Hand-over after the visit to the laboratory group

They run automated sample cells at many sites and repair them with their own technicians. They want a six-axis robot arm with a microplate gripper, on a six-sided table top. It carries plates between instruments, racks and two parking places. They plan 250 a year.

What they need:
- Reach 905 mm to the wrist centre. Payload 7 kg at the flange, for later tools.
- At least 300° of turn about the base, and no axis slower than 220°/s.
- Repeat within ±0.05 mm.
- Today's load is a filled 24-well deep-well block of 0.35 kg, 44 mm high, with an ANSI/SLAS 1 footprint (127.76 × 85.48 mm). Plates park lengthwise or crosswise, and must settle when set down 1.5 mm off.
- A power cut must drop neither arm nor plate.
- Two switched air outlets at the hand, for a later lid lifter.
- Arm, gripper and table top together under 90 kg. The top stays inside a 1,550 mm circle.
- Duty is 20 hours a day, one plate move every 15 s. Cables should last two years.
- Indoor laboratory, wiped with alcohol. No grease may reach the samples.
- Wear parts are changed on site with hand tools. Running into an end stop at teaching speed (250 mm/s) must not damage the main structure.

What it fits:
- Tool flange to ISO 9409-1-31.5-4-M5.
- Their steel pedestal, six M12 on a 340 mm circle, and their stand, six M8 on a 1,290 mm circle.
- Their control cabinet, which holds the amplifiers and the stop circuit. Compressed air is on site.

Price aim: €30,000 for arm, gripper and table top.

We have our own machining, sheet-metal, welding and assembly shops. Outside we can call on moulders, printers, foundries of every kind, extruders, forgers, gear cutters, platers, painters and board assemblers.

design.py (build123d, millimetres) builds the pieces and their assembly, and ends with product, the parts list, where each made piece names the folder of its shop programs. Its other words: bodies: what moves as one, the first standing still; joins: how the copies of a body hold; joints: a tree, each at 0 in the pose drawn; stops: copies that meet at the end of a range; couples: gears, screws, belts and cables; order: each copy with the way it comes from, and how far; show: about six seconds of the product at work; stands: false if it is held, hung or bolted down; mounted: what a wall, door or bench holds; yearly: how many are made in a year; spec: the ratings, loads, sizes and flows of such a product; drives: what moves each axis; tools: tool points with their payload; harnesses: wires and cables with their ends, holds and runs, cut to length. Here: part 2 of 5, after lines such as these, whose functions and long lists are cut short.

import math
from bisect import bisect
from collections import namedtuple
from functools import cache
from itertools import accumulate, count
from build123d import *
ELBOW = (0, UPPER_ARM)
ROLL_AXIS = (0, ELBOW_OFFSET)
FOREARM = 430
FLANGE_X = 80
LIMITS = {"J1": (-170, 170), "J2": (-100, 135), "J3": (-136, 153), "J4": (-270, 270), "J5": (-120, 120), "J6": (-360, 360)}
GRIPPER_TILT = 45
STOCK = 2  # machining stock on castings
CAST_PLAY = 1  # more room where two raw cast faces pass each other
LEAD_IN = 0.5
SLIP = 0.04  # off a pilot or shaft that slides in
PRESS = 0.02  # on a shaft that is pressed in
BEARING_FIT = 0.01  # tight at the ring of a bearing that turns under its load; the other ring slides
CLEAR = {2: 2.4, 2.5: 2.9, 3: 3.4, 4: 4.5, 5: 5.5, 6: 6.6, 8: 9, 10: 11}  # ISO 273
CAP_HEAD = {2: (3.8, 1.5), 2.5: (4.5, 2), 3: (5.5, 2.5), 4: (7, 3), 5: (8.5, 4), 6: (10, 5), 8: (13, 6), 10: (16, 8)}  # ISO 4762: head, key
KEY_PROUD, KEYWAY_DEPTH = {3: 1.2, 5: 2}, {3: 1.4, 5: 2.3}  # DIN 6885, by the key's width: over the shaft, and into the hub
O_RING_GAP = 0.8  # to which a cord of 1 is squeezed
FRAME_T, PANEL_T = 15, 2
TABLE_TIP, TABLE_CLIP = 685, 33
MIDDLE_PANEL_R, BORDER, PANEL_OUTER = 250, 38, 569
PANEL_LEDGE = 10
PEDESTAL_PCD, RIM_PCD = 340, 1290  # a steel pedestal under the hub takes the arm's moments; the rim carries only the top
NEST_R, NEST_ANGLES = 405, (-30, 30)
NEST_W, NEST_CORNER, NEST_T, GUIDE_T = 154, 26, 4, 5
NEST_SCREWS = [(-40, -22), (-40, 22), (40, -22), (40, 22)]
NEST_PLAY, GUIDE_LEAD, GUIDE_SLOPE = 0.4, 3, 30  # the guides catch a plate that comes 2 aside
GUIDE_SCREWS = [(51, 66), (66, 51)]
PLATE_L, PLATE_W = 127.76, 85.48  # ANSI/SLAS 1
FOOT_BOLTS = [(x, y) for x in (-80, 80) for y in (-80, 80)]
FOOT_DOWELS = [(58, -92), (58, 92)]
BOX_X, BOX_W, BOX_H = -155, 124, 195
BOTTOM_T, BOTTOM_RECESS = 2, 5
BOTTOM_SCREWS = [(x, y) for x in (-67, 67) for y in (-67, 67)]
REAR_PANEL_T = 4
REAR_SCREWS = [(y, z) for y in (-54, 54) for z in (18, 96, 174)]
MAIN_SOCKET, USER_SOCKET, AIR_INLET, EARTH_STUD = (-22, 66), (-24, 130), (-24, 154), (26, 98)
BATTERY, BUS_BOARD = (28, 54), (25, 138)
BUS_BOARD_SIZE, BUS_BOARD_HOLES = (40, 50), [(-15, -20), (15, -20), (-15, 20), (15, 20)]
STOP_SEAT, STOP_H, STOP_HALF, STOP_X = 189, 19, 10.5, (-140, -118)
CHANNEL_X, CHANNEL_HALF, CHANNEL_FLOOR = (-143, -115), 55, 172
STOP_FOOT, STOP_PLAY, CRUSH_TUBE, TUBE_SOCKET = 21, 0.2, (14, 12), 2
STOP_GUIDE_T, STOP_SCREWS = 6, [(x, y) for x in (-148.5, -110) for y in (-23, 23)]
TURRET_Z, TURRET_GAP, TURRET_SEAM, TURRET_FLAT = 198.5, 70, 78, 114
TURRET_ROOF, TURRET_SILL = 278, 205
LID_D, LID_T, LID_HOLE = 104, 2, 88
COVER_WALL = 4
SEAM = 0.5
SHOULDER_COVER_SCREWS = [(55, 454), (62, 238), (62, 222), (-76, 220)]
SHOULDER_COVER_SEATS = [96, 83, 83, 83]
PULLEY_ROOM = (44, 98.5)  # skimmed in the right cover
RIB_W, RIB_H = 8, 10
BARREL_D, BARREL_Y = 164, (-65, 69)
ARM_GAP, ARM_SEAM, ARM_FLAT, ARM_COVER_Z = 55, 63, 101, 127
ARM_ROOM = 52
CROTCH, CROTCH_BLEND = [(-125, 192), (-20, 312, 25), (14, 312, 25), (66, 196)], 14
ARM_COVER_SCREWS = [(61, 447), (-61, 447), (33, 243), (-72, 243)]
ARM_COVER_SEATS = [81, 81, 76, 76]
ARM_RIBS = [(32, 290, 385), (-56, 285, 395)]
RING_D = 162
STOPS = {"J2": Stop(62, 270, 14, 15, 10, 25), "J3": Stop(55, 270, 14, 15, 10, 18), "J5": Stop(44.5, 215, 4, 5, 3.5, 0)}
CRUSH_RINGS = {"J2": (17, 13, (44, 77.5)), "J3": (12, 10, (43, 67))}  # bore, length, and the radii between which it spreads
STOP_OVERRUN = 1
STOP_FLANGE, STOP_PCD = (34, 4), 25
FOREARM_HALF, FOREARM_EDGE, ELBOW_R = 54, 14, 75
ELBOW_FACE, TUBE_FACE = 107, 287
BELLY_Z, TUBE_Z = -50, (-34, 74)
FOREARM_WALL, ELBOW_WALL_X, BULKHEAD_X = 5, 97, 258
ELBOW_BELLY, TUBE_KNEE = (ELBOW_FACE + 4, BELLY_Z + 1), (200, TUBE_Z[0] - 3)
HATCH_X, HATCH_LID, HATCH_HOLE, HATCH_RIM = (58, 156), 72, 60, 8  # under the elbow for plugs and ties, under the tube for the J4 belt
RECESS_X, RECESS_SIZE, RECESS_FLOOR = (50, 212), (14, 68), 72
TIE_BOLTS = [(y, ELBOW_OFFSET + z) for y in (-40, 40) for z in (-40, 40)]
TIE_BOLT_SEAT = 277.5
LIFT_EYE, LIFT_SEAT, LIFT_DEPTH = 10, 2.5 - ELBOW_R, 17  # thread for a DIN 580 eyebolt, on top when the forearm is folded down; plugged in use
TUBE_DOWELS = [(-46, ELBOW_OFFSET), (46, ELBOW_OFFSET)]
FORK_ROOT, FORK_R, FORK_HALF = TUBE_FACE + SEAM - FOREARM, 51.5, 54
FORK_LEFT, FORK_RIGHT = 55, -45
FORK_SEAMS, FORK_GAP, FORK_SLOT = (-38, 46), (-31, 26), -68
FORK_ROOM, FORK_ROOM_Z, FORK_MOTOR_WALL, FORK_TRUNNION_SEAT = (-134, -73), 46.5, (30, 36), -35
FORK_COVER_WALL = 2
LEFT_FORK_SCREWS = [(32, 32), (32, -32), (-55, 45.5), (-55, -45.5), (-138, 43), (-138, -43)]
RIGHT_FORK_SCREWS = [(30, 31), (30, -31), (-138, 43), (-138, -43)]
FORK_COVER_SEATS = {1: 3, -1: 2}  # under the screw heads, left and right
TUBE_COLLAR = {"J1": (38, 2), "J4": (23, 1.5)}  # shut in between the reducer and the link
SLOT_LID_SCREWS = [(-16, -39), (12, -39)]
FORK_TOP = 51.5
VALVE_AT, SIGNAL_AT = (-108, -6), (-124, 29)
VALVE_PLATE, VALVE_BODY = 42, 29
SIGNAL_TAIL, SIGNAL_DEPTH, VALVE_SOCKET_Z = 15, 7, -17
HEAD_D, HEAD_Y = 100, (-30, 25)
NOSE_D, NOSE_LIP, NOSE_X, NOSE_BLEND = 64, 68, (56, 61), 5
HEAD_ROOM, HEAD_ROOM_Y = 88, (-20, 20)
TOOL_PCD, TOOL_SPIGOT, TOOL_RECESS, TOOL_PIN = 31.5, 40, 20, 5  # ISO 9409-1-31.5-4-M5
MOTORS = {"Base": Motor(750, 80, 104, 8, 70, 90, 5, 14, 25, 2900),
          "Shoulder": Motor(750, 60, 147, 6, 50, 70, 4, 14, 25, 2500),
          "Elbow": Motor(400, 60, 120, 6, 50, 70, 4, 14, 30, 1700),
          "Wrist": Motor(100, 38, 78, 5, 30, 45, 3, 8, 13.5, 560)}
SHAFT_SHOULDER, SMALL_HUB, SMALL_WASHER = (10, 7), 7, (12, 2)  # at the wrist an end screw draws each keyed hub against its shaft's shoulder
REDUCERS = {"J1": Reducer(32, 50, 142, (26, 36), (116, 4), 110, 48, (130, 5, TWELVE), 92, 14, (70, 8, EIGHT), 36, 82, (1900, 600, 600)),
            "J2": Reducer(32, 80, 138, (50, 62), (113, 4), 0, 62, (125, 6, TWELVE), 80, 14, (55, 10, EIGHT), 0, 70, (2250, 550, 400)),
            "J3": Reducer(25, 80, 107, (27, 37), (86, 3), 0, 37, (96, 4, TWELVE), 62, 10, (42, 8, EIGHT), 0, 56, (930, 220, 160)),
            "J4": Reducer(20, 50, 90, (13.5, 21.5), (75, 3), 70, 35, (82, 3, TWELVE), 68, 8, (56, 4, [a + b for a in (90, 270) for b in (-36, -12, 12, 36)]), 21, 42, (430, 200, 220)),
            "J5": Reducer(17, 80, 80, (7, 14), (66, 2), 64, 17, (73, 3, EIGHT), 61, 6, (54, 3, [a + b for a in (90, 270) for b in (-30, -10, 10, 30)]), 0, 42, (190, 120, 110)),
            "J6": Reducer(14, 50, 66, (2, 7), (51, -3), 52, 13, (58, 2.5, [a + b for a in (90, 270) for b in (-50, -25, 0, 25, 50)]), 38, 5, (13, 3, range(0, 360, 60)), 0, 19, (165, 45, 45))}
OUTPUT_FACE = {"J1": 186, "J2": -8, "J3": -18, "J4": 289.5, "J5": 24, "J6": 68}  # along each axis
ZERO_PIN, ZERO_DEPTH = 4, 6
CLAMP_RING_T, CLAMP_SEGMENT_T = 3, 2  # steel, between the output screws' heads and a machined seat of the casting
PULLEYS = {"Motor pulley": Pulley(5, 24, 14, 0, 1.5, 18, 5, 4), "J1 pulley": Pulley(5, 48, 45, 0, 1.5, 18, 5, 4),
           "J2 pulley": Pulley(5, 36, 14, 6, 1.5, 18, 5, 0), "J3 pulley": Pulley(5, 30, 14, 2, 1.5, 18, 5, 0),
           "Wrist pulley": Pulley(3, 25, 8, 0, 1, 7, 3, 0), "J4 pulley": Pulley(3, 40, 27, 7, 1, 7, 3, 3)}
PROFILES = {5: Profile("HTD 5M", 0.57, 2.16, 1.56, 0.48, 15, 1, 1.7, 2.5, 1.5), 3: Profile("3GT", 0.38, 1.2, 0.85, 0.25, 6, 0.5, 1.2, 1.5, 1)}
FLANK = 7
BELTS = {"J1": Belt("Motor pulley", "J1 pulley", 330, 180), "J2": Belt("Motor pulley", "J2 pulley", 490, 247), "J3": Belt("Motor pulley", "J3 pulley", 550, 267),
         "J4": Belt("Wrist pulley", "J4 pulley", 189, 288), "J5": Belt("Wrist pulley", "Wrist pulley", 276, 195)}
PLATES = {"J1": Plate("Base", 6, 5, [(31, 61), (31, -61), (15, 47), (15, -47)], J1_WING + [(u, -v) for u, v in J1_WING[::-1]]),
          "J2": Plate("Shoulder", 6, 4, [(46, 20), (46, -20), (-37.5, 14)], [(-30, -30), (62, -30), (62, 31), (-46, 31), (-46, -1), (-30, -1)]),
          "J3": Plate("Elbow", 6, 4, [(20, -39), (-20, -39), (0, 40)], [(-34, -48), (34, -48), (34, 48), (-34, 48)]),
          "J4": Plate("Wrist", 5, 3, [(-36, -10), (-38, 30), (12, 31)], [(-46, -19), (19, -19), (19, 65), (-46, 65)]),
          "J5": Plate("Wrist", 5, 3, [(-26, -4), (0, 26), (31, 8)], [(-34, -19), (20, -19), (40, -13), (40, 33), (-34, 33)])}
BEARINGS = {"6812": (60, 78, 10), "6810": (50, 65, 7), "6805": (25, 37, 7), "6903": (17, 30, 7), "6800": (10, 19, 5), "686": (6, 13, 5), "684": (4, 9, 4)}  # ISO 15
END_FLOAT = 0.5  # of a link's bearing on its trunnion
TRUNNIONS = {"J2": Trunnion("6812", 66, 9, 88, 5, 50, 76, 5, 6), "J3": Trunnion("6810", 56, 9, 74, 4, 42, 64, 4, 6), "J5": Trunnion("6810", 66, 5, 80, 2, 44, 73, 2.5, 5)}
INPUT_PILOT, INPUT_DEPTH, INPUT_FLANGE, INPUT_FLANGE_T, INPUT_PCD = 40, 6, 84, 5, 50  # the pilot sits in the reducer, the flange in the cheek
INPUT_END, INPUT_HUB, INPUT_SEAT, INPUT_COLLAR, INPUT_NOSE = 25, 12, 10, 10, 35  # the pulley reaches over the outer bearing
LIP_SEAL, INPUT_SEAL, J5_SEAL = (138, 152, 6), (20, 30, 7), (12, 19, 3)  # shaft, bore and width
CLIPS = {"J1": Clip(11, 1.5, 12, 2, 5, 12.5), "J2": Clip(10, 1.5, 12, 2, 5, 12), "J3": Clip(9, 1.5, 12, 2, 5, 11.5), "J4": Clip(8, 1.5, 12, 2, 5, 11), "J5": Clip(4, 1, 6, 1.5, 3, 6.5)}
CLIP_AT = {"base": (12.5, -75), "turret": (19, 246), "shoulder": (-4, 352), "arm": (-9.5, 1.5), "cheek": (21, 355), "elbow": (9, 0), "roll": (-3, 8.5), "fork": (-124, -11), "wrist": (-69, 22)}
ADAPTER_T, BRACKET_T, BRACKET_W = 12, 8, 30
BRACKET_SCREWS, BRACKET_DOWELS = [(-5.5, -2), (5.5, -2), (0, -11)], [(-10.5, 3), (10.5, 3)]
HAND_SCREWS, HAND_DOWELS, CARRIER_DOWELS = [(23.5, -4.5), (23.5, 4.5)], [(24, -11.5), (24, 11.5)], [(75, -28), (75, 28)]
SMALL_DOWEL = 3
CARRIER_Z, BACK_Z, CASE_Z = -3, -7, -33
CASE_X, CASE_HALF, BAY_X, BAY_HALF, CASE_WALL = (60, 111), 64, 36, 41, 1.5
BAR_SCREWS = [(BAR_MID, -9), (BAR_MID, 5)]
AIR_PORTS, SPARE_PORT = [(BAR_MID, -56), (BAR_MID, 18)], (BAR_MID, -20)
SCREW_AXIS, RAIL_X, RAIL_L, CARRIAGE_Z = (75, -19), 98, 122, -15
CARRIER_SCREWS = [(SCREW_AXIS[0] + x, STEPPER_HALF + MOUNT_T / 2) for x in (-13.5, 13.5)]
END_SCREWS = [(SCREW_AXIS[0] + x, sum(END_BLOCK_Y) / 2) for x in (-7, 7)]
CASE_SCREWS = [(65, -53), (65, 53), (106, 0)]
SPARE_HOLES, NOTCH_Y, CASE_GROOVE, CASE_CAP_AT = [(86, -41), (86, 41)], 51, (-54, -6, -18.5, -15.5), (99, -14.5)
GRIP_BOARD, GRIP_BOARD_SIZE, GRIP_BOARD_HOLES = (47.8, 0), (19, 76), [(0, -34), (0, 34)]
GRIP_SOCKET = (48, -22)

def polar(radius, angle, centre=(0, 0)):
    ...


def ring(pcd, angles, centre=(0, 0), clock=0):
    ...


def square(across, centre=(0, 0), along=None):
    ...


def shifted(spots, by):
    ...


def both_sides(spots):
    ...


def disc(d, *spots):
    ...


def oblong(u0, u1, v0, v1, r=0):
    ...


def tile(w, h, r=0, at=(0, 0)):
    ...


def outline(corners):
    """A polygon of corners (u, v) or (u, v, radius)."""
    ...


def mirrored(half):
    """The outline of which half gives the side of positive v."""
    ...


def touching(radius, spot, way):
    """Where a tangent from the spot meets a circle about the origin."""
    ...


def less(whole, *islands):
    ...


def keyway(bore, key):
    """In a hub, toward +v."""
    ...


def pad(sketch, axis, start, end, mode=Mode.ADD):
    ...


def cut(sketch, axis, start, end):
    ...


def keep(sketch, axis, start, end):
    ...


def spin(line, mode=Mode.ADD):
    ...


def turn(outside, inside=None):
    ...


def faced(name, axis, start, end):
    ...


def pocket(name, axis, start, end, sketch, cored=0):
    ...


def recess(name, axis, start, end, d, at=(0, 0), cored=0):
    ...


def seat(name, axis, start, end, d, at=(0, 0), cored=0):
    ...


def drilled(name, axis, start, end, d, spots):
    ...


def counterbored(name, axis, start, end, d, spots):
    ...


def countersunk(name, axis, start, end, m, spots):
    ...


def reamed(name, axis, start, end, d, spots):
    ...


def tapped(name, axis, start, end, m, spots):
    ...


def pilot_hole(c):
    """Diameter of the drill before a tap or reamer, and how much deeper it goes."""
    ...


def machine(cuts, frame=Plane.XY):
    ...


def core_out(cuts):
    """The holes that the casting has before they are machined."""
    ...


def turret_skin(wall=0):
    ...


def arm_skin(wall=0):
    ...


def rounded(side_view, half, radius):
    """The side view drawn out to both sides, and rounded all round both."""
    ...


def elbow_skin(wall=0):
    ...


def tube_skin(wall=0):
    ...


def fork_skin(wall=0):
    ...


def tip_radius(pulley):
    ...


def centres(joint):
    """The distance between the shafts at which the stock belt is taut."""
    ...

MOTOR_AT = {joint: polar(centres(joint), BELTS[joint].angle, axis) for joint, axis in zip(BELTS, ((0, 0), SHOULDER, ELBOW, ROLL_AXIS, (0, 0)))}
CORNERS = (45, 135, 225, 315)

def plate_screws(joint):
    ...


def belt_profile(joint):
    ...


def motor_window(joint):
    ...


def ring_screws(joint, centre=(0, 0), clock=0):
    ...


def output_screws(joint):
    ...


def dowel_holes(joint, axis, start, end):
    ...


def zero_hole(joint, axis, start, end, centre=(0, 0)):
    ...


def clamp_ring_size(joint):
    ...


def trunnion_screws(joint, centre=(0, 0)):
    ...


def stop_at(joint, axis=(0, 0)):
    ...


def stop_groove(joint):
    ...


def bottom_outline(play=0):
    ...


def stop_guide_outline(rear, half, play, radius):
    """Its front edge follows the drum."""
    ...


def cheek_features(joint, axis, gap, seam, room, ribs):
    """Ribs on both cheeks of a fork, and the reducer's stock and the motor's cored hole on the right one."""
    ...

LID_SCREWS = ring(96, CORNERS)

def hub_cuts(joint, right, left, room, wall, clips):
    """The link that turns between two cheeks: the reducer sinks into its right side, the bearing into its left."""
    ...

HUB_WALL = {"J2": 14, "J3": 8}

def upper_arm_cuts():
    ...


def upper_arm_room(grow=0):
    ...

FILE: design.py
@cache
def upper_arm_casting():
    with BuildPart() as arm:
        add(arm_skin())
        for side in (1, -1):
            cut(oblong(-200, 200, ARM_COVER_Z, 600), "y", side * (ARM_SEAM + STOCK), side * 200)
        add(rounded(outline([*CROTCH, (125, 196), (125, 600), (-125, 600)]), ARM_GAP + CAST_PLAY, CROTCH_BLEND), mode=Mode.SUBTRACT)
        pad(disc(BARREL_D), "y", BARREL_Y[0] - STOCK, BARREL_Y[1] + STOCK)
        add(upper_arm_room(), mode=Mode.SUBTRACT)
        pad(disc(BARREL_D - 12), "y", -ARM_ROOM - 1, 2 - ARM_ROOM)
        pad(disc(132), "y", -ARM_ROOM, OUTPUT_FACE["J2"] + HUB_WALL["J2"] + STOCK)
        for web in (tile(BARREL_D - 10, RIB_W), oblong(-RIB_W / 2, RIB_W / 2, 5 - BARREL_D / 2, 0)):
            pad(web, "y", -ARM_ROOM, OUTPUT_FACE["J2"] + 6)
        cut(oblong(-44, 22, 160, 273, 14), "y", ARM_ROOM - 1, ARM_SEAM + STOCK)
        cheek_features("J3", ELBOW, ARM_GAP, ARM_SEAM, ARM_ROOM, ARM_RIBS)
        core_out(upper_arm_cuts())
    return arm.part


def make_upper_arm():
    with BuildPart() as arm:
        add(upper_arm_casting())
        machine(upper_arm_cuts())
    return arm.part


Cover = namedtuple("Cover", "skin seam low hollow screws seats webs")
COVERS = {"shoulder": Cover(turret_skin, TURRET_SEAM, TURRET_SILL + SEAM, TURRET_SILL + 4.5, SHOULDER_COVER_SCREWS, SHOULDER_COVER_SEATS, (67, 270, 270, 270)),
          "arm": Cover(arm_skin, ARM_SEAM, ARM_COVER_Z + SEAM, ARM_COVER_Z + 8, ARM_COVER_SCREWS, ARM_COVER_SEATS, (0, 180, 0, 180))}


@cache
def cover_casting(which, side):
    cover = COVERS[which]
    with BuildPart() as casting:
        if side < 0:
            mirror(cover_casting(which, 1), Plane.XZ)
        else:
            rim = cover.seam - STOCK
            with BuildPart(mode=Mode.PRIVATE) as room:
                add(cover.skin(COVER_WALL))
                keep(outline([(rim - 1, cover.hollow), (200, cover.hollow + 6), (200, 600), (rim - 1, 600)]), "x", -200, 200)
                with BuildSketch(Plane.XZ):
                    for spot, angle in zip(cover.screws, cover.webs):
                        SlotCenterPoint(polar(20, angle, spot), spot, 12)
                extrude(amount=-200, mode=Mode.SUBTRACT)
            add(cover.skin())
            keep(outline([(rim, cover.low), (200, cover.low + 2.5), (200, 600), (rim, 600)]), "x", -200, 200)
            add(room.part, mode=Mode.SUBTRACT)
    return casting.part


def cover_cuts(which, side):
    cover = COVERS[which]
    return [faced("rim", "y", side * (cover.seam - STOCK), side * cover.seam),
            *[recess("room for the motor pulley", "y", -PULLEY_ROOM[1] + STOCK, -PULLEY_ROOM[1], PULLEY_ROOM[0], MOTOR_AT["J2"])] * (which == "shoulder" and side < 0),
            drilled("screws", "y", side * cover.seam, side * (max(cover.seats) + 1), CLEAR[4], cover.screws),
            *[counterbored("screw heads", "y", side * (level + 20), side * level, 8, [spot for spot, at in zip(cover.screws, cover.seats) if at == level]) for level in sorted(set(cover.seats))]]


def cast_cover(which, side):
    with BuildPart() as cover:
        add(cover_casting(which, side))
        machine(cover_cuts(which, side))
    return cover.part


def make_left_shoulder_cover():
    return cast_cover("shoulder", 1)


def make_right_shoulder_cover():
    return cast_cover("shoulder", -1)


def make_left_arm_cover():
    return cast_cover("arm", 1)


def make_right_arm_cover():
    return cast_cover("arm", -1)


def top_recess(x):
    return pocket("recess on top", "z", ELBOW_R + 1, RECESS_FLOOR, tile(*RECESS_SIZE, 5.5, (x, 0)))


def hatch_seat(rear, front, x):
    """The floor of a lid's recess at x, in the underside that runs from rear to front; it faces outward."""
    way = Vector(front[0] - rear[0], 0, front[1] - rear[1]).normalized()
    return Plane(Vector(rear[0], 0, rear[1]) + way * ((x - rear[0]) / way.X), way, (way.Z, 0, -way.X)).offset(-LID_T)


HATCHES = [hatch_seat(touching(ELBOW_R, ELBOW_BELLY, -1), ELBOW_BELLY, HATCH_X[0]), hatch_seat((ELBOW_FACE - 4, BELLY_Z), TUBE_KNEE, HATCH_X[1])]
HATCH_SCREWS = square(HATCH_HOLE + 1)


def hatch_holes():
    return [tapped("lid screws", "z", 0, LID_T - HATCH_RIM - 1, 3, HATCH_SCREWS)]


def hatch(seat_plane):
    extrude(seat_plane * tile(HATCH_LID + 6, HATCH_LID + 6, 9), LID_T - HATCH_RIM)
    extrude(seat_plane * tile(HATCH_LID + 2, HATCH_LID + 2, 7), 2 * LID_T, mode=Mode.SUBTRACT)
    extrude(seat_plane * tile(HATCH_HOLE, HATCH_HOLE, 12), -HATCH_RIM, mode=Mode.SUBTRACT)


ELBOW_ROOM_Y, TUBE_BUSH, ROLL_TUBE_D = 40, (91, 98.5), 18


def elbow_housing_cuts():
    _, outer, width = BEARINGS["6805"]
    return [faced("front face", "x", ELBOW_FACE + STOCK, ELBOW_FACE),
            seat("drive shaft bearing", "x", ELBOW_FACE, ELBOW_FACE - width - 0.1, outer, ROLL_AXIS, cored=30),
            recess("bearing shoulder", "x", ELBOW_FACE - width, TUBE_BUSH[1], outer - 3, ROLL_AXIS),
            seat("guide tube", "x", TUBE_BUSH[1], TUBE_BUSH[0] - 1, ROLL_TUBE_D, ROLL_AXIS),
            pocket("motor window", "x", ELBOW_FACE, ELBOW_WALL_X - 1, motor_window("J4"), cored=True),
            tapped("motor plate screws", "x", ELBOW_FACE, ELBOW_WALL_X - 1, 3, plate_screws("J4")),
            tapped("tie bolts", "x", ELBOW_FACE, ELBOW_WALL_X - 2, 6, TIE_BOLTS),
            reamed("dowels", "x", ELBOW_FACE, ELBOW_FACE - 6, 5 - PRESS, TUBE_DOWELS),
            *hub_cuts("J3", -FOREARM_HALF, FOREARM_HALF, ELBOW_ROOM_Y, HUB_WALL["J3"], [CLIP_AT["elbow"], CLIP_AT["roll"]]),
            recess("seat of the eyebolt", "x", -ELBOW_R - 1, LIFT_SEAT, 26),
            tapped("eyebolt", "x", LIFT_SEAT, LIFT_SEAT + LIFT_DEPTH + 3.5, LIFT_EYE, [(0, 0)]),
            top_recess(RECESS_X[0])]


@cache
def elbow_housing_casting():
    with BuildPart() as room:
        add(elbow_skin(FOREARM_WALL + 1))
        keep(oblong(-100, ELBOW_WALL_X, -100, ELBOW_ROOM_Y), "z", -100, 100)
        cut(disc(38, ROLL_AXIS), "x", TUBE_BUSH[0], ELBOW_WALL_X)
        cut(disc(20), "x", -ELBOW_R, LIFT_SEAT + LIFT_DEPTH)
        cut(disc(34), "x", -ELBOW_R, LIFT_SEAT + FOREARM_WALL + 1)
        cut(disc(118), "y", -60, -38)
        cut(disc(108), "y", -38, OUTPUT_FACE["J3"] + HUB_WALL["J3"] + STOCK)
    with BuildPart() as housing:
        add(elbow_skin())
        cut(tile(300, 300), "x", ELBOW_FACE + STOCK, 200)
        add(room.part, mode=Mode.SUBTRACT)
        cut(tile(36, 36, 6, MOTOR_AT["J4"]), "x", ELBOW_WALL_X - 1, ELBOW_FACE + STOCK)
        hatch(HATCHES[0])
        core_out(elbow_housing_cuts())
    return housing.part


def make_elbow_housing():
    with BuildPart() as housing:
        add(elbow_housing_casting())
        machine(elbow_housing_cuts())
        machine(hatch_holes(), HATCHES[0])
    return housing.part


J4_SEAT = OUTPUT_FACE["J4"] - REDUCERS["J4"].flange[1]


def forearm_tube_cuts():
    return [faced("rear face", "x", ELBOW_FACE - STOCK, ELBOW_FACE),
            reamed("dowels", "x", ELBOW_FACE, ELBOW_FACE + 7, 5 + PRESS, TUBE_DOWELS),
            faced("front face", "x", TUBE_FACE + STOCK, TUBE_FACE),
            recess("room for the reducer", "x", TUBE_FACE, J4_SEAT + STOCK, 92, ROLL_AXIS, cored=88),
            recess("reducer face", "x", J4_SEAT + STOCK, J4_SEAT, 92, ROLL_AXIS),
            seat("reducer pilot", "x", J4_SEAT, BULKHEAD_X - 1, REDUCERS["J4"].cap, ROLL_AXIS, cored=66),
            tapped("reducer screws", "x", J4_SEAT, BULKHEAD_X - 1, 3, ring_screws("J4", ROLL_AXIS)),
            drilled("tie bolts", "x", TUBE_FACE, BULKHEAD_X, CLEAR[6], TIE_BOLTS),
            counterbored("tie bolt heads", "x", TUBE_FACE, TIE_BOLT_SEAT, 11, TIE_BOLTS),
            zero_hole("J4", "x", TUBE_FACE, TUBE_FACE - ZERO_DEPTH, ROLL_AXIS),
            top_recess(RECESS_X[1])]


@cache
def forearm_tube_casting():
    with BuildPart() as room:
        add(tube_skin(FOREARM_WALL))
        cut(tile(300, 300), "x", BULKHEAD_X, 400)
        for y, z in TUBE_DOWELS:
            cut(tile(20, 14, 5, (y + math.copysign(4, y), z)), "x", 0, ELBOW_FACE + 14)
    with BuildPart() as tube:
        add(tube_skin())
        keep(tile(300, 300), "x", ELBOW_FACE - STOCK, TUBE_FACE + STOCK)
        add(room.part, mode=Mode.SUBTRACT)
        hatch(HATCHES[1])
        core_out(forearm_tube_cuts())
    return tube.part


def make_forearm_tube():
    with BuildPart() as tube:
        add(forearm_tube_casting())
        machine(forearm_tube_cuts())
        machine(hatch_holes(), HATCHES[1])
    return tube.part


FORK_PILOT = OUTPUT_FACE["J4"] - FOREARM
FORK_COLLAR = FORK_PILOT + TUBE_COLLAR["J4"][1] + 0.2
J5_SEAT = OUTPUT_FACE["J5"] + REDUCERS["J5"].flange[0]
FORK_PADS = (22, 17, 34)  # under the clamp segments: half width, from z, to z
VALVE_SCREWS, SIGNAL_SCREWS = square(36, VALVE_AT), square(15, SIGNAL_AT)


def belt_room(inset=0):
    return mirrored([(-14 - inset, 32 - inset, 6.5), (-72, FORK_ROOM_Z - inset, 20), (FORK_ROOM[0] + inset, FORK_ROOM_Z - inset, 6.5)])


def wrist_fork_cuts():
    right, left = FORK_SEAMS
    return [faced("left cover face", "y", left + STOCK, left),
            pocket("belt room", "y", left, FORK_MOTOR_WALL[1], belt_room()),
            recess("room for the reducer", "y", left, J5_SEAT, 82),
            seat("reducer pilot", "y", J5_SEAT, FORK_GAP[1] - STOCK - 1, REDUCERS["J5"].body[0], cored=62),
            pocket("motor window", "y", FORK_MOTOR_WALL[1], FORK_MOTOR_WALL[0] - 1, motor_window("J5"), cored=True),
            tapped("reducer screws", "y", J5_SEAT, FORK_GAP[1] - 1, 3, ring_screws("J5")),
            tapped("motor plate screws", "y", FORK_MOTOR_WALL[1], FORK_MOTOR_WALL[0] - 1.5, 3, plate_screws("J5")),
            tapped("left cover screws", "y", left, left - 6, 2.5, LEFT_FORK_SCREWS),
            tapped("harness clamp of J4", "y", FORK_MOTOR_WALL[1], FORK_MOTOR_WALL[0] - 2 * STOCK, CLIPS["J4"].screw, [CLIP_AT["fork"]]),
            faced("right cover face", "y", right - STOCK, right),
            pocket("seats of the clamp segments", "y", right, FORK_PADS[0] + STOCK, tile(28, 2 * FORK_ROOM_Z - 2, 10.5, (FORK_ROOM[0] + 14, 0)), cored=True),
            counterbored("seat of the harness clamp", "y", FORK_MOTOR_WALL[0] - STOCK, FORK_MOTOR_WALL[0] - 1, 12, [CLIP_AT["fork"]]),
            tapped("harness clamp of J5", "y", right, right + 6, CLIPS["J5"].screw, [CLIP_AT["wrist"]]),
            zero_hole("J5", "y", right, FORK_GAP[0] + STOCK + 1),
            recess("trunnion flange", "y", right, FORK_TRUNNION_SEAT, TRUNNIONS["J5"].od + 1),
            seat("trunnion pilot", "y", FORK_TRUNNION_SEAT, FORK_GAP[0] + STOCK + 1, TRUNNIONS["J5"].pilot, cored=49),
            tapped("trunnion screws", "y", FORK_TRUNNION_SEAT, FORK_GAP[0] + 1, 2.5, trunnion_screws("J5")),
            tapped("stop screw", "y", right, FORK_GAP[0] + STOCK + 2.5, 6, [stop_at("J5")]),
            tapped("right cover screws", "y", right, right + 8, 2.5, RIGHT_FORK_SCREWS),
            faced("rear face", "x", FORK_ROOT - STOCK, FORK_ROOT),
            seat("reducer pilot", "x", FORK_ROOT, FORK_PILOT, REDUCERS["J4"].face, cored=14),
            recess("collar of the guide tube", "x", FORK_PILOT, FORK_COLLAR, TUBE_COLLAR["J4"][0] + 1, cored=14),
            seat("guide tube", "x", FORK_COLLAR, FORK_ROOM[0] + 1, ROLL_TUBE_D, cored=14),
            drilled("output screws", "x", FORK_PILOT, FORK_ROOM[0], CLEAR[4], output_screws("J4")),
            dowel_holes("J4", "x", FORK_PILOT, FORK_ROOM[0] + 1),
            zero_hole("J4", "x", FORK_ROOT, FORK_ROOM[0] + STOCK),
            *[pocket(f"faces beside the head, {half} half", "z", way * FORK_HALF, -way * SEAM, oblong(FORK_SLOT + 3, -FORK_SLOT, *FORK_GAP, 10.5), cored=True) for half, way in (("lower", -1), ("upper", 1))],
            pocket("seat of the valve plate", "z", FORK_HALF + 1, FORK_TOP, tile(VALVE_PLATE + 1, VALVE_PLATE + 1, 3.5, VALVE_AT)),
            pocket("valve window", "z", FORK_TOP, FORK_ROOM_Z - 1, tile(VALVE_BODY + 2, VALVE_BODY + 2, 3.5, VALVE_AT)),
            pocket("seat of the signal socket", "z", FORK_HALF + 1, FORK_TOP, tile(22, 22, 3.5, SIGNAL_AT)),
            drilled("signal socket", "z", FORK_TOP, FORK_ROOM_Z - 12, SIGNAL_TAIL + SEAM, [SIGNAL_AT]),
            tapped("valve and socket screws", "z", FORK_TOP, FORK_ROOM_Z - 4, 2.5, VALVE_SCREWS + SIGNAL_SCREWS)]


def wrist_fork_holes():
    return [tapped("slot lid screws", "x", FORK_SLOT, FORK_ROOM[1] - 1, 3, SLOT_LID_SCREWS)]


@cache
def wrist_fork_casting():
    right, left = FORK_SEAMS[0] - STOCK, FORK_SEAMS[1] + STOCK
    with BuildPart() as fork:
        add(fork_skin())
        keep(oblong(FORK_ROOT - STOCK, 100, right, left), "z", -100, 100)
        cut(oblong(FORK_SLOT, -FORK_R, *FORK_GAP, 2), "z", -100, 100)
        cut(oblong(FORK_SLOT + 3, 100, FORK_GAP[0] + STOCK, FORK_GAP[1] - STOCK), "z", -100, 100)
        cut(oblong(*FORK_ROOM, -FORK_ROOM_Z, FORK_ROOM_Z, 6.5), "y", right, FORK_MOTOR_WALL[0])
        cut(belt_room(STOCK), "y", FORK_MOTOR_WALL[1] + STOCK, left)
        cut(oblong(FORK_ROOM[0], FORK_ROOM[1] - 4, 10, FORK_ROOM_Z, 6.5), "y", 0, left)
        cut(tile(36, 36, 6, MOTOR_AT["J5"]), "y", 0, left)
        for side in (1, -1):
            pad(oblong(-FORK_PADS[0], FORK_PADS[0], side * FORK_PADS[1], side * FORK_PADS[2], 3), "x", FORK_ROOM[0], FORK_ROOM[0] + STOCK)
        pad(disc(11, CLIP_AT["fork"]), "y", FORK_MOTOR_WALL[0] - STOCK, FORK_MOTOR_WALL[0])
        cut(disc(78), "y", J5_SEAT + STOCK, left)
        cut(disc(49), "y", right, 0)
        cut(tile(43, 66, 6), "x", FORK_ROOM[1] - 1, FORK_SLOT + 1)
        with BuildPart(mode=Mode.PRIVATE) as nose:
            pad(disc(NOSE_LIP + 2), "x", 0, FLANGE_X)
            cut(disc(2 * FORK_R - 1), "y", -FORK_LEFT, FORK_LEFT)
        add([Rot(0, side * (LIMITS["J5"][1] - short), 0) * nose.part for side in (1, -1) for short in (0, 13)], mode=Mode.SUBTRACT)
        core_out(wrist_fork_cuts())
    return fork.part


def make_wrist_fork():
    with BuildPart() as fork:
        add(wrist_fork_casting())
        machine(wrist_fork_cuts() + wrist_fork_holes())
    return fork.part


def fork_cover(seam, screws):
    side = math.copysign(1, seam)
    with BuildPart() as room:
        add(fork_skin(FORK_COVER_WALL))
        cut(tile(300, 300), "x", -200, FORK_ROOT + FORK_COVER_WALL)
        cut(disc(10, *screws), "y", -80, 80)
    with BuildPart() as cover:
        add(fork_skin())
        keep(oblong(FORK_ROOT, 100, seam, side * 80), "z", -100, 100)
        add(room.part, mode=Mode.SUBTRACT)
        cut(disc(CLEAR[2.5], *screws), "y", -80, 80)
        cut(disc(5.4, *screws), "y", seam + side * FORK_COVER_SEATS[side], side * 80)
        if side < 0:
            extrude(Plane(ANCHOR_FACE) * disc(CLEAR[3]), 2 * FORK_COVER_WALL, both=True, mode=Mode.SUBTRACT)
    return cover.part


def make_left_fork_cover():
    return fork_cover(FORK_SEAMS[1], LEFT_FORK_SCREWS)


def make_right_fork_cover():
    return fork_cover(FORK_SEAMS[0], RIGHT_FORK_SCREWS)


J6_BACK = OUTPUT_FACE["J6"] - REDUCERS["J6"].length
ADAPTER_W, ADAPTER_L, J6_MOUTH = 41, 9, 35  # the cam of J6 passes the mouth of its housing, and comes and goes with the motor


def wrist_head_cuts():
    right, left = HEAD_Y
    _, outer, width = BEARINGS["6810"]
    return [recess("left face", "y", NOSE_LIP / 2, left, 2 * FORK_R + 2),
            seat("reducer pilot", "y", left, OUTPUT_FACE["J5"], REDUCERS["J5"].face),
            drilled("output screws", "y", OUTPUT_FACE["J5"], HEAD_ROOM_Y[1] - STOCK, CLEAR[3], output_screws("J5")),
            dowel_holes("J5", "y", OUTPUT_FACE["J5"], HEAD_ROOM_Y[1] - 1),
            recess("right face", "y", -NOSE_LIP / 2, right, 2 * FORK_R + 2),
            pocket("stop groove", "y", right, right + STOPS["J5"].depth, stop_groove("J5")),
            seat("bearing", "y", right, right + width, outer - PRESS, cored=outer - 8),
            recess("bearing shoulder", "y", right + width, HEAD_ROOM_Y[0] + 1, outer - 4, cored=outer - 8),
            recess("seats of the clamp segments", "y", HEAD_ROOM_Y[1] - STOCK, HEAD_ROOM_Y[1], outer - 4.5),
            zero_hole("J5", "y", right, right + ZERO_DEPTH),
            faced("nose", "x", NOSE_X[1] + STOCK, NOSE_X[1]),
            seat("reducer pilot", "x", NOSE_X[1], J6_BACK - SEAM, REDUCERS["J6"].cap),
            tapped("reducer screws", "x", NOSE_X[1], NOSE_X[1] - 6, 2.5, ring_screws("J6"))]


@cache
def wrist_head_casting():
    with BuildPart() as head:
        pad(Rot(0, 0, 180) * disc(HEAD_D), "y", -FORK_LEFT, FORK_LEFT)
        nose = pad(disc(NOSE_D), "x", 30, NOSE_X[0], Mode.PRIVATE)
        add(nose)
        fillet(head.edges().filter_by(GeomType.BSPLINE), NOSE_BLEND)
        keep(tile(200, 200), "y", HEAD_Y[0] - 1.5, HEAD_Y[1] + STOCK)
        add(nose)
        pad(disc(NOSE_LIP), "x", NOSE_X[0], NOSE_X[1] + STOCK)
        cut(disc(HEAD_ROOM), "y", *HEAD_ROOM_Y)
        cut(tile(40, 40, 5), "x", 0, NOSE_X[1] + STOCK)
        cut(tile(ADAPTER_W + 2, ADAPTER_W + 2, 10), "x", J6_BACK - ADAPTER_L - 2, NOSE_X[1] + STOCK)
        pad(less(disc(66), tile(70, 39)), "y", HEAD_ROOM_Y[1] - STOCK, HEAD_ROOM_Y[1])
        core_out(wrist_head_cuts())
    return head.part


def make_wrist_head():
    with BuildPart() as head:
        add(wrist_head_casting())
        machine(wrist_head_cuts())
    return head.part


# ================================================================ turned pieces: steps (diameter, length) outside and inside, from z = 0
Turned = namedtuple("Turned", "outside inside cuts")


def turned(shape):
    with BuildPart() as piece:
        turn(shape.outside, shape.inside)
        if shape.cuts:
            machine(shape.cuts)
    return piece.part


def trunnion_shape(joint):
    t = TRUNNIONS[joint]
    bore, _, width = BEARINGS[t.bearing]
    return Turned([(t.od, t.flange), (t.pilot - SLIP, t.reach - 1 - END_FLOAT), (bore + 3, 1), (bore - 2 * BEARING_FIT, width + END_FLOAT)], [(t.bore, t.flange + t.reach + width)],
                  [drilled("flange screws", "z", 0, t.flange, CLEAR[t.screw], trunnion_screws(joint))])


def make_shoulder_trunnion():
    return turned(trunnion_shape("J2"))


def make_elbow_trunnion():
    return turned(trunnion_shape("J3"))


def make_wrist_trunnion():
    return turned(trunnion_shape("J5"))


def stop_pin_shape():
    return Turned([STOP_FLANGE, (STOPS["J2"].pin - SLIP, TURRET_SEAM - BARREL_Y[1] + STOPS["J2"].depth - 1)], None, [drilled("flange screws", "z", 0, STOP_FLANGE[1], CLEAR[4], ring(STOP_PCD, CORNERS))])


def make_stop_pin():
    return turned(stop_pin_shape())


def input_housing_shape():
    """The bearings slide in with the shaft seal between them, and lie between its lip and the reducer. Its flange squeezes an O-ring on the reducer's back."""
    _, outer, width = BEARINGS["6903"]
    inside, lip, flange = 2 * width + INPUT_COLLAR, 2, (INPUT_DEPTH, INPUT_DEPTH + INPUT_FLANGE_T)
    return Turned([(INPUT_PILOT - SLIP, flange[0]), (INPUT_FLANGE - SLIP, flange[1] - flange[0]), (INPUT_NOSE, inside + lip - flange[1])], [(outer, inside + 0.2), (outer - 4, lip - 0.2)],
                  [countersunk("flange screws", "z", *flange[::-1], 3, ring(INPUT_PCD, CORNERS))])


def make_input_housing():
    return turned(input_housing_shape())


INPUT_STUB, KEY_L = INPUT_HUB - O_RING_GAP, 10
INPUT_L = 2 * (INPUT_STUB + INPUT_SEAT) + INPUT_COLLAR
INPUT_KEYS = (INPUT_STUB / 2, INPUT_L - INPUT_STUB / 2)


def key_outline(width, length, z):
    return tile(width, length, width / 2 - 0.01, (0, z))

def input_shaft_shape():
    """A screw through it draws the keyed wave generator and the keyed pulley against its shoulders; an O-ring at its inner end shuts the screw's hole."""
    end = [(PULLEYS["J2 pulley"].bore - PRESS, INPUT_STUB), (BEARINGS["6903"][0] + BEARING_FIT, INPUT_SEAT)]
    return Turned([*end, (INPUT_SEAL[0], INPUT_COLLAR), *end[::-1]], None,
                  [drilled("draw screw", "z", 0, INPUT_L, CLEAR[5], [(0, 0)]), *[pocket("keyway", "y", 7, 4, key_outline(5, KEY_L, z)) for z in INPUT_KEYS]])


def make_input_shaft():
    return turned(input_shaft_shape())


SHAFT_L, SHAFT_COLLAR, SHAFT_KEY, SHAFT_FLOAT, DOG, DOG_L = 150, 7, 22.5, 1, 6, 5  # its bearing holds it lengthwise, and it floats in the wave generator


def drive_shaft_shape():
    (bore, _, width), p = BEARINGS["6805"], PULLEYS["J4 pulley"]
    steps = [(bore + BEARING_FIT, width), (27.5, 2), (30, SHAFT_COLLAR - 2), (p.bore - PRESS, pulley_length(p))]
    return Turned([*steps, (bore - PRESS, SHAFT_L - sum(length for _, length in steps))], [(REDUCERS["J4"].hollow, SHAFT_L)],
                  [pocket("dog slots", "z", SHAFT_L, SHAFT_L - DOG_L, tile(DOG, 34, 2)), pocket("keyway", "y", p.bore / 2, p.bore / 2 + KEY_PROUD[p.key] - p.key, key_outline(p.key, KEY_L, SHAFT_KEY))])


def make_drive_shaft():
    return turned(drive_shaft_shape())


def seal_ring_shape():
    return Turned([(RING_D, 4.5)], [(REDUCERS["J2"].od - 4 * PRESS, 4.5)], [])


def make_seal_ring():
    return turned(seal_ring_shape())


def crush_tube_shape():
    length = CHANNEL_HALF - STOP_PLAY - STOP_FOOT + TUBE_SOCKET
    return Turned([(CRUSH_TUBE[0], length)], [(CRUSH_TUBE[1], length)], [])


def make_crush_tube():
    return turned(crush_tube_shape())


def crush_ring_shape(joint):
    outer, (bore, length, _) = STOPS[joint].ring, CRUSH_RINGS[joint]
    return Turned([(outer, length)], [(bore, length)], [])


def make_j2_crush_ring():
    return turned(crush_ring_shape("J2"))


def make_j3_crush_ring():
    return turned(crush_ring_shape("J3"))


def base_guide_tube_shape():
    return Turned([(32 + 4 * PRESS, 13), TUBE_COLLAR["J1"], (30.5, 70)], [(27, 85)], [])


def make_base_guide_tube():
    return turned(base_guide_tube_shape())


ROLL_TUBE_BORE, ROLL_TUBE_L = 15, 207  # pressed into the fork, it turns in the elbow's wall


def roll_guide_tube_shape():
    return Turned([(ROLL_TUBE_D + 4 * PRESS, 5), TUBE_COLLAR["J4"], (ROLL_TUBE_D - 0.2, ROLL_TUBE_L - 5 - TUBE_COLLAR["J4"][1])], [(ROLL_TUBE_BORE, ROLL_TUBE_L)], [])


def make_roll_guide_tube():
    return turned(roll_guide_tube_shape())


TOOL_SCREWS, TOOL_PIN_AT = ring(TOOL_PCD, CORNERS), (TOOL_PCD / 2, 0)
FLANGE_T = FLANGE_X - OUTPUT_FACE["J6"]
FLANGE_PILOT = 6


def tool_flange_shape():
    return Turned([(REDUCERS["J6"].face, 3.5), (44, FLANGE_T - 8.5), (TOOL_SPIGOT - PRESS, 5)], [(FLANGE_PILOT, 4), (TOOL_RECESS, FLANGE_T - 4)],
                  [drilled("output screws", "z", 0, 4, CLEAR[3], output_screws("J6")), dowel_holes("J6", "z", 0, 4), tapped("tool screws", "z", FLANGE_T, FLANGE_T - 7.5, 5, TOOL_SCREWS),
                   reamed("tool pin", "z", FLANGE_T, FLANGE_T - 5, TOOL_PIN, [TOOL_PIN_AT])])


def make_tool_flange():
    return turned(tool_flange_shape())


def flange_adapter_shape():
    top = 3 + ADAPTER_T
    return Turned([(TOOL_RECESS - SLIP, 3), (TOOL_SPIGOT, ADAPTER_T)], None,
                  [drilled("tool screws", "z", top, 3, CLEAR[5], TOOL_SCREWS), *[recess("screw head", "z", top, top - 6, 10, spot) for spot in TOOL_SCREWS],
                   tapped("bracket screws", "z", top, top - 9.5, 4, BRACKET_SCREWS), reamed("bracket dowels", "z", top, top - 4, SMALL_DOWEL - PRESS, BRACKET_DOWELS),
                   reamed("tool pin", "z", 3, 9, TOOL_PIN - PRESS, [TOOL_PIN_AT])])


def make_flange_adapter():
    return turned(flange_adapter_shape())


COUPLING_L, COUPLING_SCREWS = 11, (2.75, 8.25)


def coupling_shape():
    return Turned([(11, COUPLING_L)], [(4, COUPLING_L)], [tapped("set screws", "y", 5.5, 0.5, 3, [(0, z) for z in COUPLING_SCREWS])])


def make_coupling():
    return turned(coupling_shape())


def pulley_length(p):
    return p.hub + p.flange + p.width


def flange_d(p):
    return round(2 * tip_radius(p) + 0.7 * p.pitch)


def set_screw_z(p):
    return p.hub / 2 or p.flange + p.width / 2


def pulley_shape(name):
    p = PULLEYS[name]
    tip, length = tip_radius(p), pulley_length(p)
    rim = [(flange_d(p), p.flange), (2 * tip, p.width)]
    if p.screw:
        return Turned([(2 * tip, p.hub)] * bool(p.hub) + rim, [(p.bore, length)], [tapped("set screw", "y", tip, p.bore / 2 - 1.5, p.screw, [(0, set_screw_z(p))])])
    if p.hub:
        return Turned([(INPUT_PILOT, p.hub), *rim], [(p.bore, INPUT_HUB), (INPUT_NOSE + 1.5, length - INPUT_HUB)], [])
    return Turned(rim, [(SMALL_WASHER[0] + 2, length - SMALL_HUB), (p.bore, SMALL_HUB)], [])


def groove_side(p):
    """The +u side of the groove on the v axis: the root's centre, both ends of the flank, the centre of the tip's rounding, and its end."""
    profile, tip = PROFILES[p.pitch], tip_radius(p)
    root, out, up = Vector(0, tip - profile.depth + profile.root), Vector(polar(1, -FLANK)), Vector(polar(1, 90 - FLANK))
    foot = root + out * profile.root
    beside = foot + out * profile.tip
    flank = up * (math.sqrt((tip - profile.tip) ** 2 - beside.dot(out) ** 2) - beside.dot(up))
    return [(spot.X, spot.Y) for spot in (root, foot, foot + flank, beside + flank, (beside + flank).normalized() * tip)]


def pulley_groove(p):
    profile, (_, foot, top, _, edge) = PROFILES[p.pitch], groove_side(p)
    with BuildSketch() as groove:
        with BuildLine():
            Line(foot, top)
            RadiusArc(top, edge, profile.tip)
            Line(edge, (0, edge[1] + p.pitch))
            mirror(about=Plane.YZ)
            ThreePointArc(foot, (0, tip_radius(p) - profile.depth), (-foot[0], foot[1]))
        make_face()
    return groove.sketch


def pulley(name):
    p = PULLEYS[name]
    with BuildPart() as wheel:
        add(turned(pulley_shape(name)))
        # the flange's inner face is milled with the teeth, and tumbling breaks its edge
        pad(less(disc(flange_d(p)), disc(2 * tip_radius(p))), "z", p.hub + LEAD_IN, p.hub + p.flange)
        with BuildSketch(Plane.XY.offset(p.hub + p.flange)):
            with PolarLocations(0, p.teeth):
                add(pulley_groove(p))
        extrude(amount=p.width, mode=Mode.SUBTRACT)
        cut(keyway(p.bore, p.key), "z", 0, pulley_length(p))
    return wheel.part


def make_motor_pulley():
    return pulley("Motor pulley")


def make_j1_pulley():
    return pulley("J1 pulley")


def make_j2_pulley():
    return pulley("J2 pulley")


def make_j3_pulley():
    return pulley("J3 pulley")


def make_j4_pulley():
    return pulley("J4 pulley")


def make_wrist_pulley():
    return pulley("Wrist pulley")


# ================================================================ flat and milled pieces: an outline drawn out along an axis, and its cuts
Slab = namedtuple("Slab", "sketch axis low high cuts")


def slab(shape):
    with BuildPart() as piece:
        pad(shape.sketch, shape.axis, shape.low, shape.high)
        if shape.cuts:
            machine(shape.cuts)
    return piece.part


def motor_plate_shape(joint):
    plate, profile, angle = PLATES[joint], belt_profile(joint), BELTS[joint].angle
    motor, t = MOTORS[plate.motor], plate.thickness
    travel, middle = profile.slack + profile.take_up, (profile.slack - profile.take_up) / 2
    with BuildSketch() as sketch:
        add(outline([(*corner, 4) for corner in plate.corners]))
        Circle(motor.pilot / 2 + 0.1, mode=Mode.SUBTRACT)
        with Locations(*shifted(plate.slots, polar(middle, angle))):
            SlotCenterToCenter(travel, CLEAR[plate.screw] + 0.2, rotation=angle, mode=Mode.SUBTRACT)
        if joint == "J4":  # the drive shaft passes this slot, whose rim holds its bearing in its seat
            with Locations(polar(middle - centres(joint), angle)):
                SlotCenterToCenter(travel, 32, rotation=angle, mode=Mode.SUBTRACT)
    return Slab(sketch.sketch, "z", 0, t, [tapped("motor screws", "z", t, -2, motor.screw, ring(motor.pcd, CORNERS))])


def make_j1_motor_plate():
    return slab(motor_plate_shape("J1"))


def make_j2_motor_plate():
    return slab(motor_plate_shape("J2"))


def make_j3_motor_plate():
    return slab(motor_plate_shape("J3"))


def make_j4_motor_plate():
    return slab(motor_plate_shape("J4"))


def make_j5_motor_plate():
    return slab(motor_plate_shape("J5"))


def clamp_ring_shape(joint):
    inner, outer = clamp_ring_size(joint)
    return Slab(less(disc(outer), disc(inner), disc(CLEAR[REDUCERS[joint].output[1]], *output_screws(joint))), "z", 0, CLAMP_RING_T, [])


def make_j1_clamp_ring():
    return slab(clamp_ring_shape("J1"))


def make_j2_clamp_ring():
    return slab(clamp_ring_shape("J2"))


def make_j3_clamp_ring():
    return slab(clamp_ring_shape("J3"))


def clamp_segment_shape(joint):
    """Lies under one of the two rows of output screws."""
    pcd, m, angles = REDUCERS[joint].output
    row = angles[:len(angles) // 2]
    with BuildSketch() as sketch:
        with BuildLine(mode=Mode.PRIVATE):
            middle = CenterArc((0, 0), pcd / 2, row[0], row[-1] - row[0])
        SlotArc(middle, CAP_HEAD[m][0] + SEAM)
        add(disc(CLEAR[m], *ring(pcd, row)), mode=Mode.SUBTRACT)
    return Slab(sketch.sketch, "z", 0, CLAMP_SEGMENT_T, [])


def make_j4_clamp_segment():
    return slab(clamp_segment_shape("J4"))


def make_j5_clamp_segment():
    return slab(clamp_segment_shape("J5"))


TUBE_AT = (sum(CHANNEL_X) / 2, (CHANNEL_FLOOR + STOP_SEAT) / 2)


def stop_head():
    """Its flanks are splayed, so that the turret's lug meets them flat."""
    rear, front = STOP_X
    splay = (front - rear) * math.tan(math.radians(180 - LIMITS["J1"][1] - STOP_OVERRUN))
    return mirrored([(front, STOP_HALF, 0.5), (rear, STOP_HALF + splay, 0.5)])


def stop_block_shape():
    """The foot slides under the guide plate."""
    top = STOP_SEAT + STOP_H
    return Slab(oblong(CHANNEL_X[0] + STOP_PLAY, CHANNEL_X[1] - STOP_PLAY, -STOP_FOOT, STOP_FOOT, 1), "z", CHANNEL_FLOOR, top,
                [pocket("round the head", "z", top, STOP_SEAT - STOP_PLAY, less(tile(50, 60, 6.5, (TUBE_AT[0], 0)), stop_head())),
                 *[recess("socket of a crush tube", "y", side * STOP_FOOT, side * (STOP_FOOT - TUBE_SOCKET), CRUSH_TUBE[0] + 0.1, TUBE_AT) for side in (1, -1)]])


def make_stop_block():
    return slab(stop_block_shape())


def stop_guide_shape():
    slot = oblong(STOP_X[0] - SEAM, STOP_X[1] + SEAM, -40, 40, 1)
    return Slab(less(stop_guide_outline(BOX_X + SEAM, CHANNEL_HALF + 3, 0, 4), slot, disc(CLEAR[5], *STOP_SCREWS)), "z", 0, STOP_GUIDE_T, [])


def make_stop_guide():
    return slab(stop_guide_shape())


def bottom_plate_shape():
    return Slab(less(bottom_outline(), disc(CLEAR[4], *BOTTOM_SCREWS)), "z", 0, BOTTOM_T, [])


def make_bottom_plate():
    return slab(bottom_plate_shape())


MAIN_SCREWS, USER_SCREWS = square(32, MAIN_SOCKET, 83), square(20, USER_SOCKET)
BATTERY_SCREWS = shifted([(0, -32), (0, 32)], BATTERY)


def rear_panel_shape():
    t = REAR_PANEL_T
    return Slab(less(oblong(-60, 60, 4, 186, 8), disc(CLEAR[4], *REAR_SCREWS), tile(36, 68, 3, MAIN_SOCKET), tile(34, 57, 3, BATTERY), disc(18.5, USER_SOCKET), disc(10.4, AIR_INLET)), "z", 0, t,
                [tapped("main socket and earth screws", "z", t, -2, 4, [*MAIN_SCREWS, EARTH_STUD]), tapped("user socket and battery screws", "z", t, -1, 3, USER_SCREWS + BATTERY_SCREWS),
                 drilled("standoffs", "z", t, 0, 4.2, shifted(BUS_BOARD_HOLES, BUS_BOARD))])


def make_rear_panel():
    return slab(rear_panel_shape())


def turret_lid_shape():
    return Slab(less(disc(LID_D), disc(CLEAR[3], *LID_SCREWS)), "z", 0, LID_T, [])


def make_turret_lid():
    return slab(turret_lid_shape())


def hatch_lid_shape():
    return Slab(less(tile(HATCH_LID, HATCH_LID, 6), disc(CLEAR[3], *HATCH_SCREWS)), "z", 0, LID_T, [])


def make_hatch_lid():
    return slab(hatch_lid_shape())


def make_slot_lid():
    """Fills the fork's slot up to the head's barrel, so that no finger gets in; its slopes clear the nose at both ends of J5."""
    slope = [polar(along, LIMITS["J5"][1], polar(NOSE_LIP / 2 + 1.5, LIMITS["J5"][1] + 90)) for along in (30, 70)]
    with BuildPart() as lid:
        pad(less(mirrored([*slope, (FORK_SLOT + LID_T, FORK_R), (FORK_SLOT, FORK_R)]), disc(HEAD_D + 4)), "y", FORK_GAP[0] + 2, FORK_GAP[1] - 2)
        cut(tile(43, 50, 6, (sum(FORK_GAP) / 2, 0)), "x", FORK_SLOT, FORK_SLOT + 9)
        cut(disc(CLEAR[3], *SLOT_LID_SCREWS), "x", FORK_SLOT, 0)
        cut(disc(6.5, *SLOT_LID_SCREWS), "x", FORK_SLOT + LID_T, 0)
    return lid.part


def side_panel_outline(inset=0):
    slope = math.tan(math.radians(30))
    half = lambda x: x * slope - (BORDER / 2 + inset) / math.cos(math.radians(30))
    inner, outer = polar(MIDDLE_PANEL_R, 30)[0] + BORDER + inset, PANEL_OUTER - inset
    return mirrored([(outer, half(outer), 3 + inset / 2), (inner, half(inner), 3 + inset / 2)])


def table_frame_shape():
    with BuildSketch() as frame:
        add(outline([(*polar(side * TABLE_CLIP, a + 90, polar(TABLE_TIP, a)), 12) for a in range(0, 360, 60) for side in (-1, 1)]))
        with PolarLocations(0, 6, 30):
            add(side_panel_outline(PANEL_LEDGE), mode=Mode.SUBTRACT)
    return Slab(frame.sketch, "z", 0, FRAME_T,
                [tapped("robot bolts", "z", FRAME_T, -3, 10, FOOT_BOLTS), reamed("dowels", "z", FRAME_T, FRAME_T - 10, 6 - PRESS, FOOT_DOWELS),
                 tapped("pedestal bolts", "z", 0, FRAME_T + 4, 12, ring(PEDESTAL_PCD, range(0, 360, 60))), tapped("rim bolts", "z", 0, 9, 8, ring(RIM_PCD, range(0, 360, 60)))])


def make_table_frame():
    """The pins' blind holes end in the drill's point, half a millimetre under the reamer's end."""
    shape = table_frame_shape()
    holes = next(c for c in shape.cuts if c.kind == "ream")
    d, deeper = pilot_hole(holes)
    floor = holes.end - deeper
    with BuildPart() as frame:
        add(slab(shape))
        end = spin([(0, holes.end), (holes.size / 2, holes.end), (holes.size / 2, floor + 0.5), (d / 2, floor + 0.5), (d / 2, floor), (0, floor - 0.3 * d)], Mode.PRIVATE)
        add([Pos(*spot) * end for spot in holes.spots], mode=Mode.SUBTRACT)
    return frame.part


def middle_panel_shape():
    return Slab(less(outline([(*polar(MIDDLE_PANEL_R, a), 3) for a in range(0, 360, 60)]), disc(12, *FOOT_BOLTS), disc(6.5, *FOOT_DOWELS)), "z", 0, PANEL_T, [])


def make_middle_panel():
    return slab(middle_panel_shape())


def side_panel_shape():
    return Slab(side_panel_outline(), "z", 0, PANEL_T, [])


def make_side_panel():
    return slab(side_panel_shape())


def nest_panel_shape():
    return Slab(side_panel_outline(), "z", 0, PANEL_T, [drilled("standoffs", "z", PANEL_T, 0, 4.2, shifted(NEST_SCREWS, (NEST_R, 0)))])


def make_nest_panel():
    return slab(nest_panel_shape())


def nest_plate_shape():
    spots = [(x * u, y * v) for x, y in GUIDE_SCREWS for u in (1, -1) for v in (1, -1)]
    return Slab(tile(NEST_W, NEST_W, NEST_CORNER), "z", 0, NEST_T, [tapped("guide screws", "z", NEST_T, -1, 3, spots), countersunk("standoff screws", "z", NEST_T, 0, 3, NEST_SCREWS)])


def make_nest_plate():
    return slab(nest_plate_shape())


def nest_room(grow=0):
    """Between four guides, for an ANSI/SLAS microplate lengthwise or crosswise."""
    long, short = PLATE_L / 2 + NEST_PLAY + grow, PLATE_W / 2 + NEST_PLAY + grow
    quarter = [(long, short, 1 + grow), (short, short, 3 - grow), (short, long, 1 + grow)]
    return mirrored(quarter + [(-u, v, r) for u, v, r in quarter[::-1]])


def nest_guide_shape():
    long, short, edge = PLATE_L / 2 + NEST_PLAY, PLATE_W / 2 + NEST_PLAY, NEST_W / 2
    corner = outline([(26, edge, 2), (26, long, 2), (short, long, 1), (short, short, 3), (long, short, 1), (long, 26, 2), (edge, 26, 2), (edge, edge, NEST_CORNER)])
    return Slab(less(corner, disc(3.6, *GUIDE_SCREWS)), "z", 0, GUIDE_T, [])


def make_nest_guide():
    with BuildPart() as guide:
        add(slab(nest_guide_shape()))
        loft([Pos(0, 0, GUIDE_T - GUIDE_LEAD + rise) * nest_room(rise * math.tan(math.radians(GUIDE_SLOPE))) for rise in (-1, GUIDE_LEAD + 1)], ruled=True, mode=Mode.SUBTRACT)
    return guide.part


def bracket_shape():
    """One leg lies on the flange adapter, the other under the carrier plate."""
    spot = lambda along, up: polar(up, 90 - GRIPPER_TILT, polar(along, -GRIPPER_TILT))
    level = lambda along, z: (z + along / math.sin(math.radians(GRIPPER_TILT)), z)
    under, back = CARRIER_Z - 6, ADAPTER_T + BRACKET_T
    side_view = outline([(*spot(ADAPTER_T, -18), 1), (*level(ADAPTER_T, CARRIER_Z), 1), (BAY_X - SEAM, CARRIER_Z, 1), (BAY_X - SEAM, under, 1), (*level(back, under), 5.5), (*spot(back, -18), 1)])
    return Slab(side_view, "y", -BRACKET_W / 2, BRACKET_W / 2,
                [tapped("air bar screws", "z", CARRIER_Z, under - 1.5, 4, BAR_SCREWS), tapped("carrier screws", "z", CARRIER_Z, under - 1, 3, HAND_SCREWS),
                 reamed("carrier dowels", "z", CARRIER_Z, under - 1, SMALL_DOWEL - PRESS, HAND_DOWELS)])


def bracket_holes():
    return [drilled("adapter screws", "z", 0, BRACKET_T, CLEAR[4], BRACKET_SCREWS), reamed("adapter dowels", "z", 0, BRACKET_T, SMALL_DOWEL, BRACKET_DOWELS)]


BRACKET_FACE = Plane(Rot(0, GRIPPER_TILT, 0) * Plane.YZ.offset(ADAPTER_T).location)


def make_bracket():
    with BuildPart() as bracket:
        add(slab(bracket_shape()))
        machine(bracket_holes(), BRACKET_FACE)
    return bracket.part


GRIP_SOCKET_SCREWS = shifted([(-8, 0), (8, 0)], GRIP_SOCKET)
RAIL_SCREWS = [(RAIL_X, y) for y in (-52.5, -7.5, 7.5, 52.5)]  # MGN7
CARRIAGE_L, CARRIAGE_SCREWS = 30.8, square(12, (RAIL_X, 0), 13)  # MGN7H
FINGER_SCREWS, FINGER_DOWELS = [(RAIL_X, -6.5), (RAIL_X, 6.5)], [(RAIL_X - 5.5, 0), (RAIL_X + 5.5, 0)]


def carrier_plate_shape():
    holes = [disc(CLEAR[4], *BAR_SCREWS), disc(CLEAR[2.5], *both_sides(CARRIER_SCREWS), *GRIP_SOCKET_SCREWS), disc(8.5, GRIP_SOCKET, AIR_PORTS[1])]
    return Slab(less(oblong(18.5, 100, -34, 34, 6), *holes), "z", CARRIER_Z, 0,
                [countersunk("bracket screws", "z", 0, CARRIER_Z, 3, HAND_SCREWS), reamed("dowels", "z", 0, CARRIER_Z - 1, SMALL_DOWEL, HAND_DOWELS + CARRIER_DOWELS)])


def make_carrier_plate():
    return slab(carrier_plate_shape())


def case_outline(inset=0):
    rear, front = CASE_X
    return mirrored([(front - inset, CASE_HALF - inset, 5 - inset), (rear + inset, CASE_HALF - inset, 5 - inset), (rear + inset, BAY_HALF - inset, 5.5 + inset), (BAY_X + inset, BAY_HALF - inset, 5 - inset)])


def back_plate_shape():
    holes = [disc(CLEAR[2.5], *CARRIER_SCREWS, *both_sides(END_SCREWS), *CASE_SCREWS), disc(8.5, GRIP_SOCKET), disc(2.5, *both_sides([(CASE_X[1], NOTCH_Y)]))]
    return Slab(less(case_outline(), *holes), "z", BACK_Z, CARRIER_Z,
                [tapped("carrier and socket screws", "z", CARRIER_Z, BACK_Z - 1, 2.5, both_sides(CARRIER_SCREWS)[2:] + GRIP_SOCKET_SCREWS), tapped("rail screws", "z", CARRIER_Z, BACK_Z - 1, 2, RAIL_SCREWS),
                 tapped("spare holes", "z", CARRIER_Z, BACK_Z - 1, 2.5, SPARE_HOLES), reamed("carrier dowels", "z", CARRIER_Z, BACK_Z - 1, SMALL_DOWEL - PRESS, CARRIER_DOWELS),
                 drilled("standoffs", "z", CARRIER_Z, BACK_Z, 4.2, shifted(GRIP_BOARD_HOLES, GRIP_BOARD))])


def make_back_plate():
    return slab(back_plate_shape())


JAW_X = (RAIL_X - 9, RAIL_X + 9)
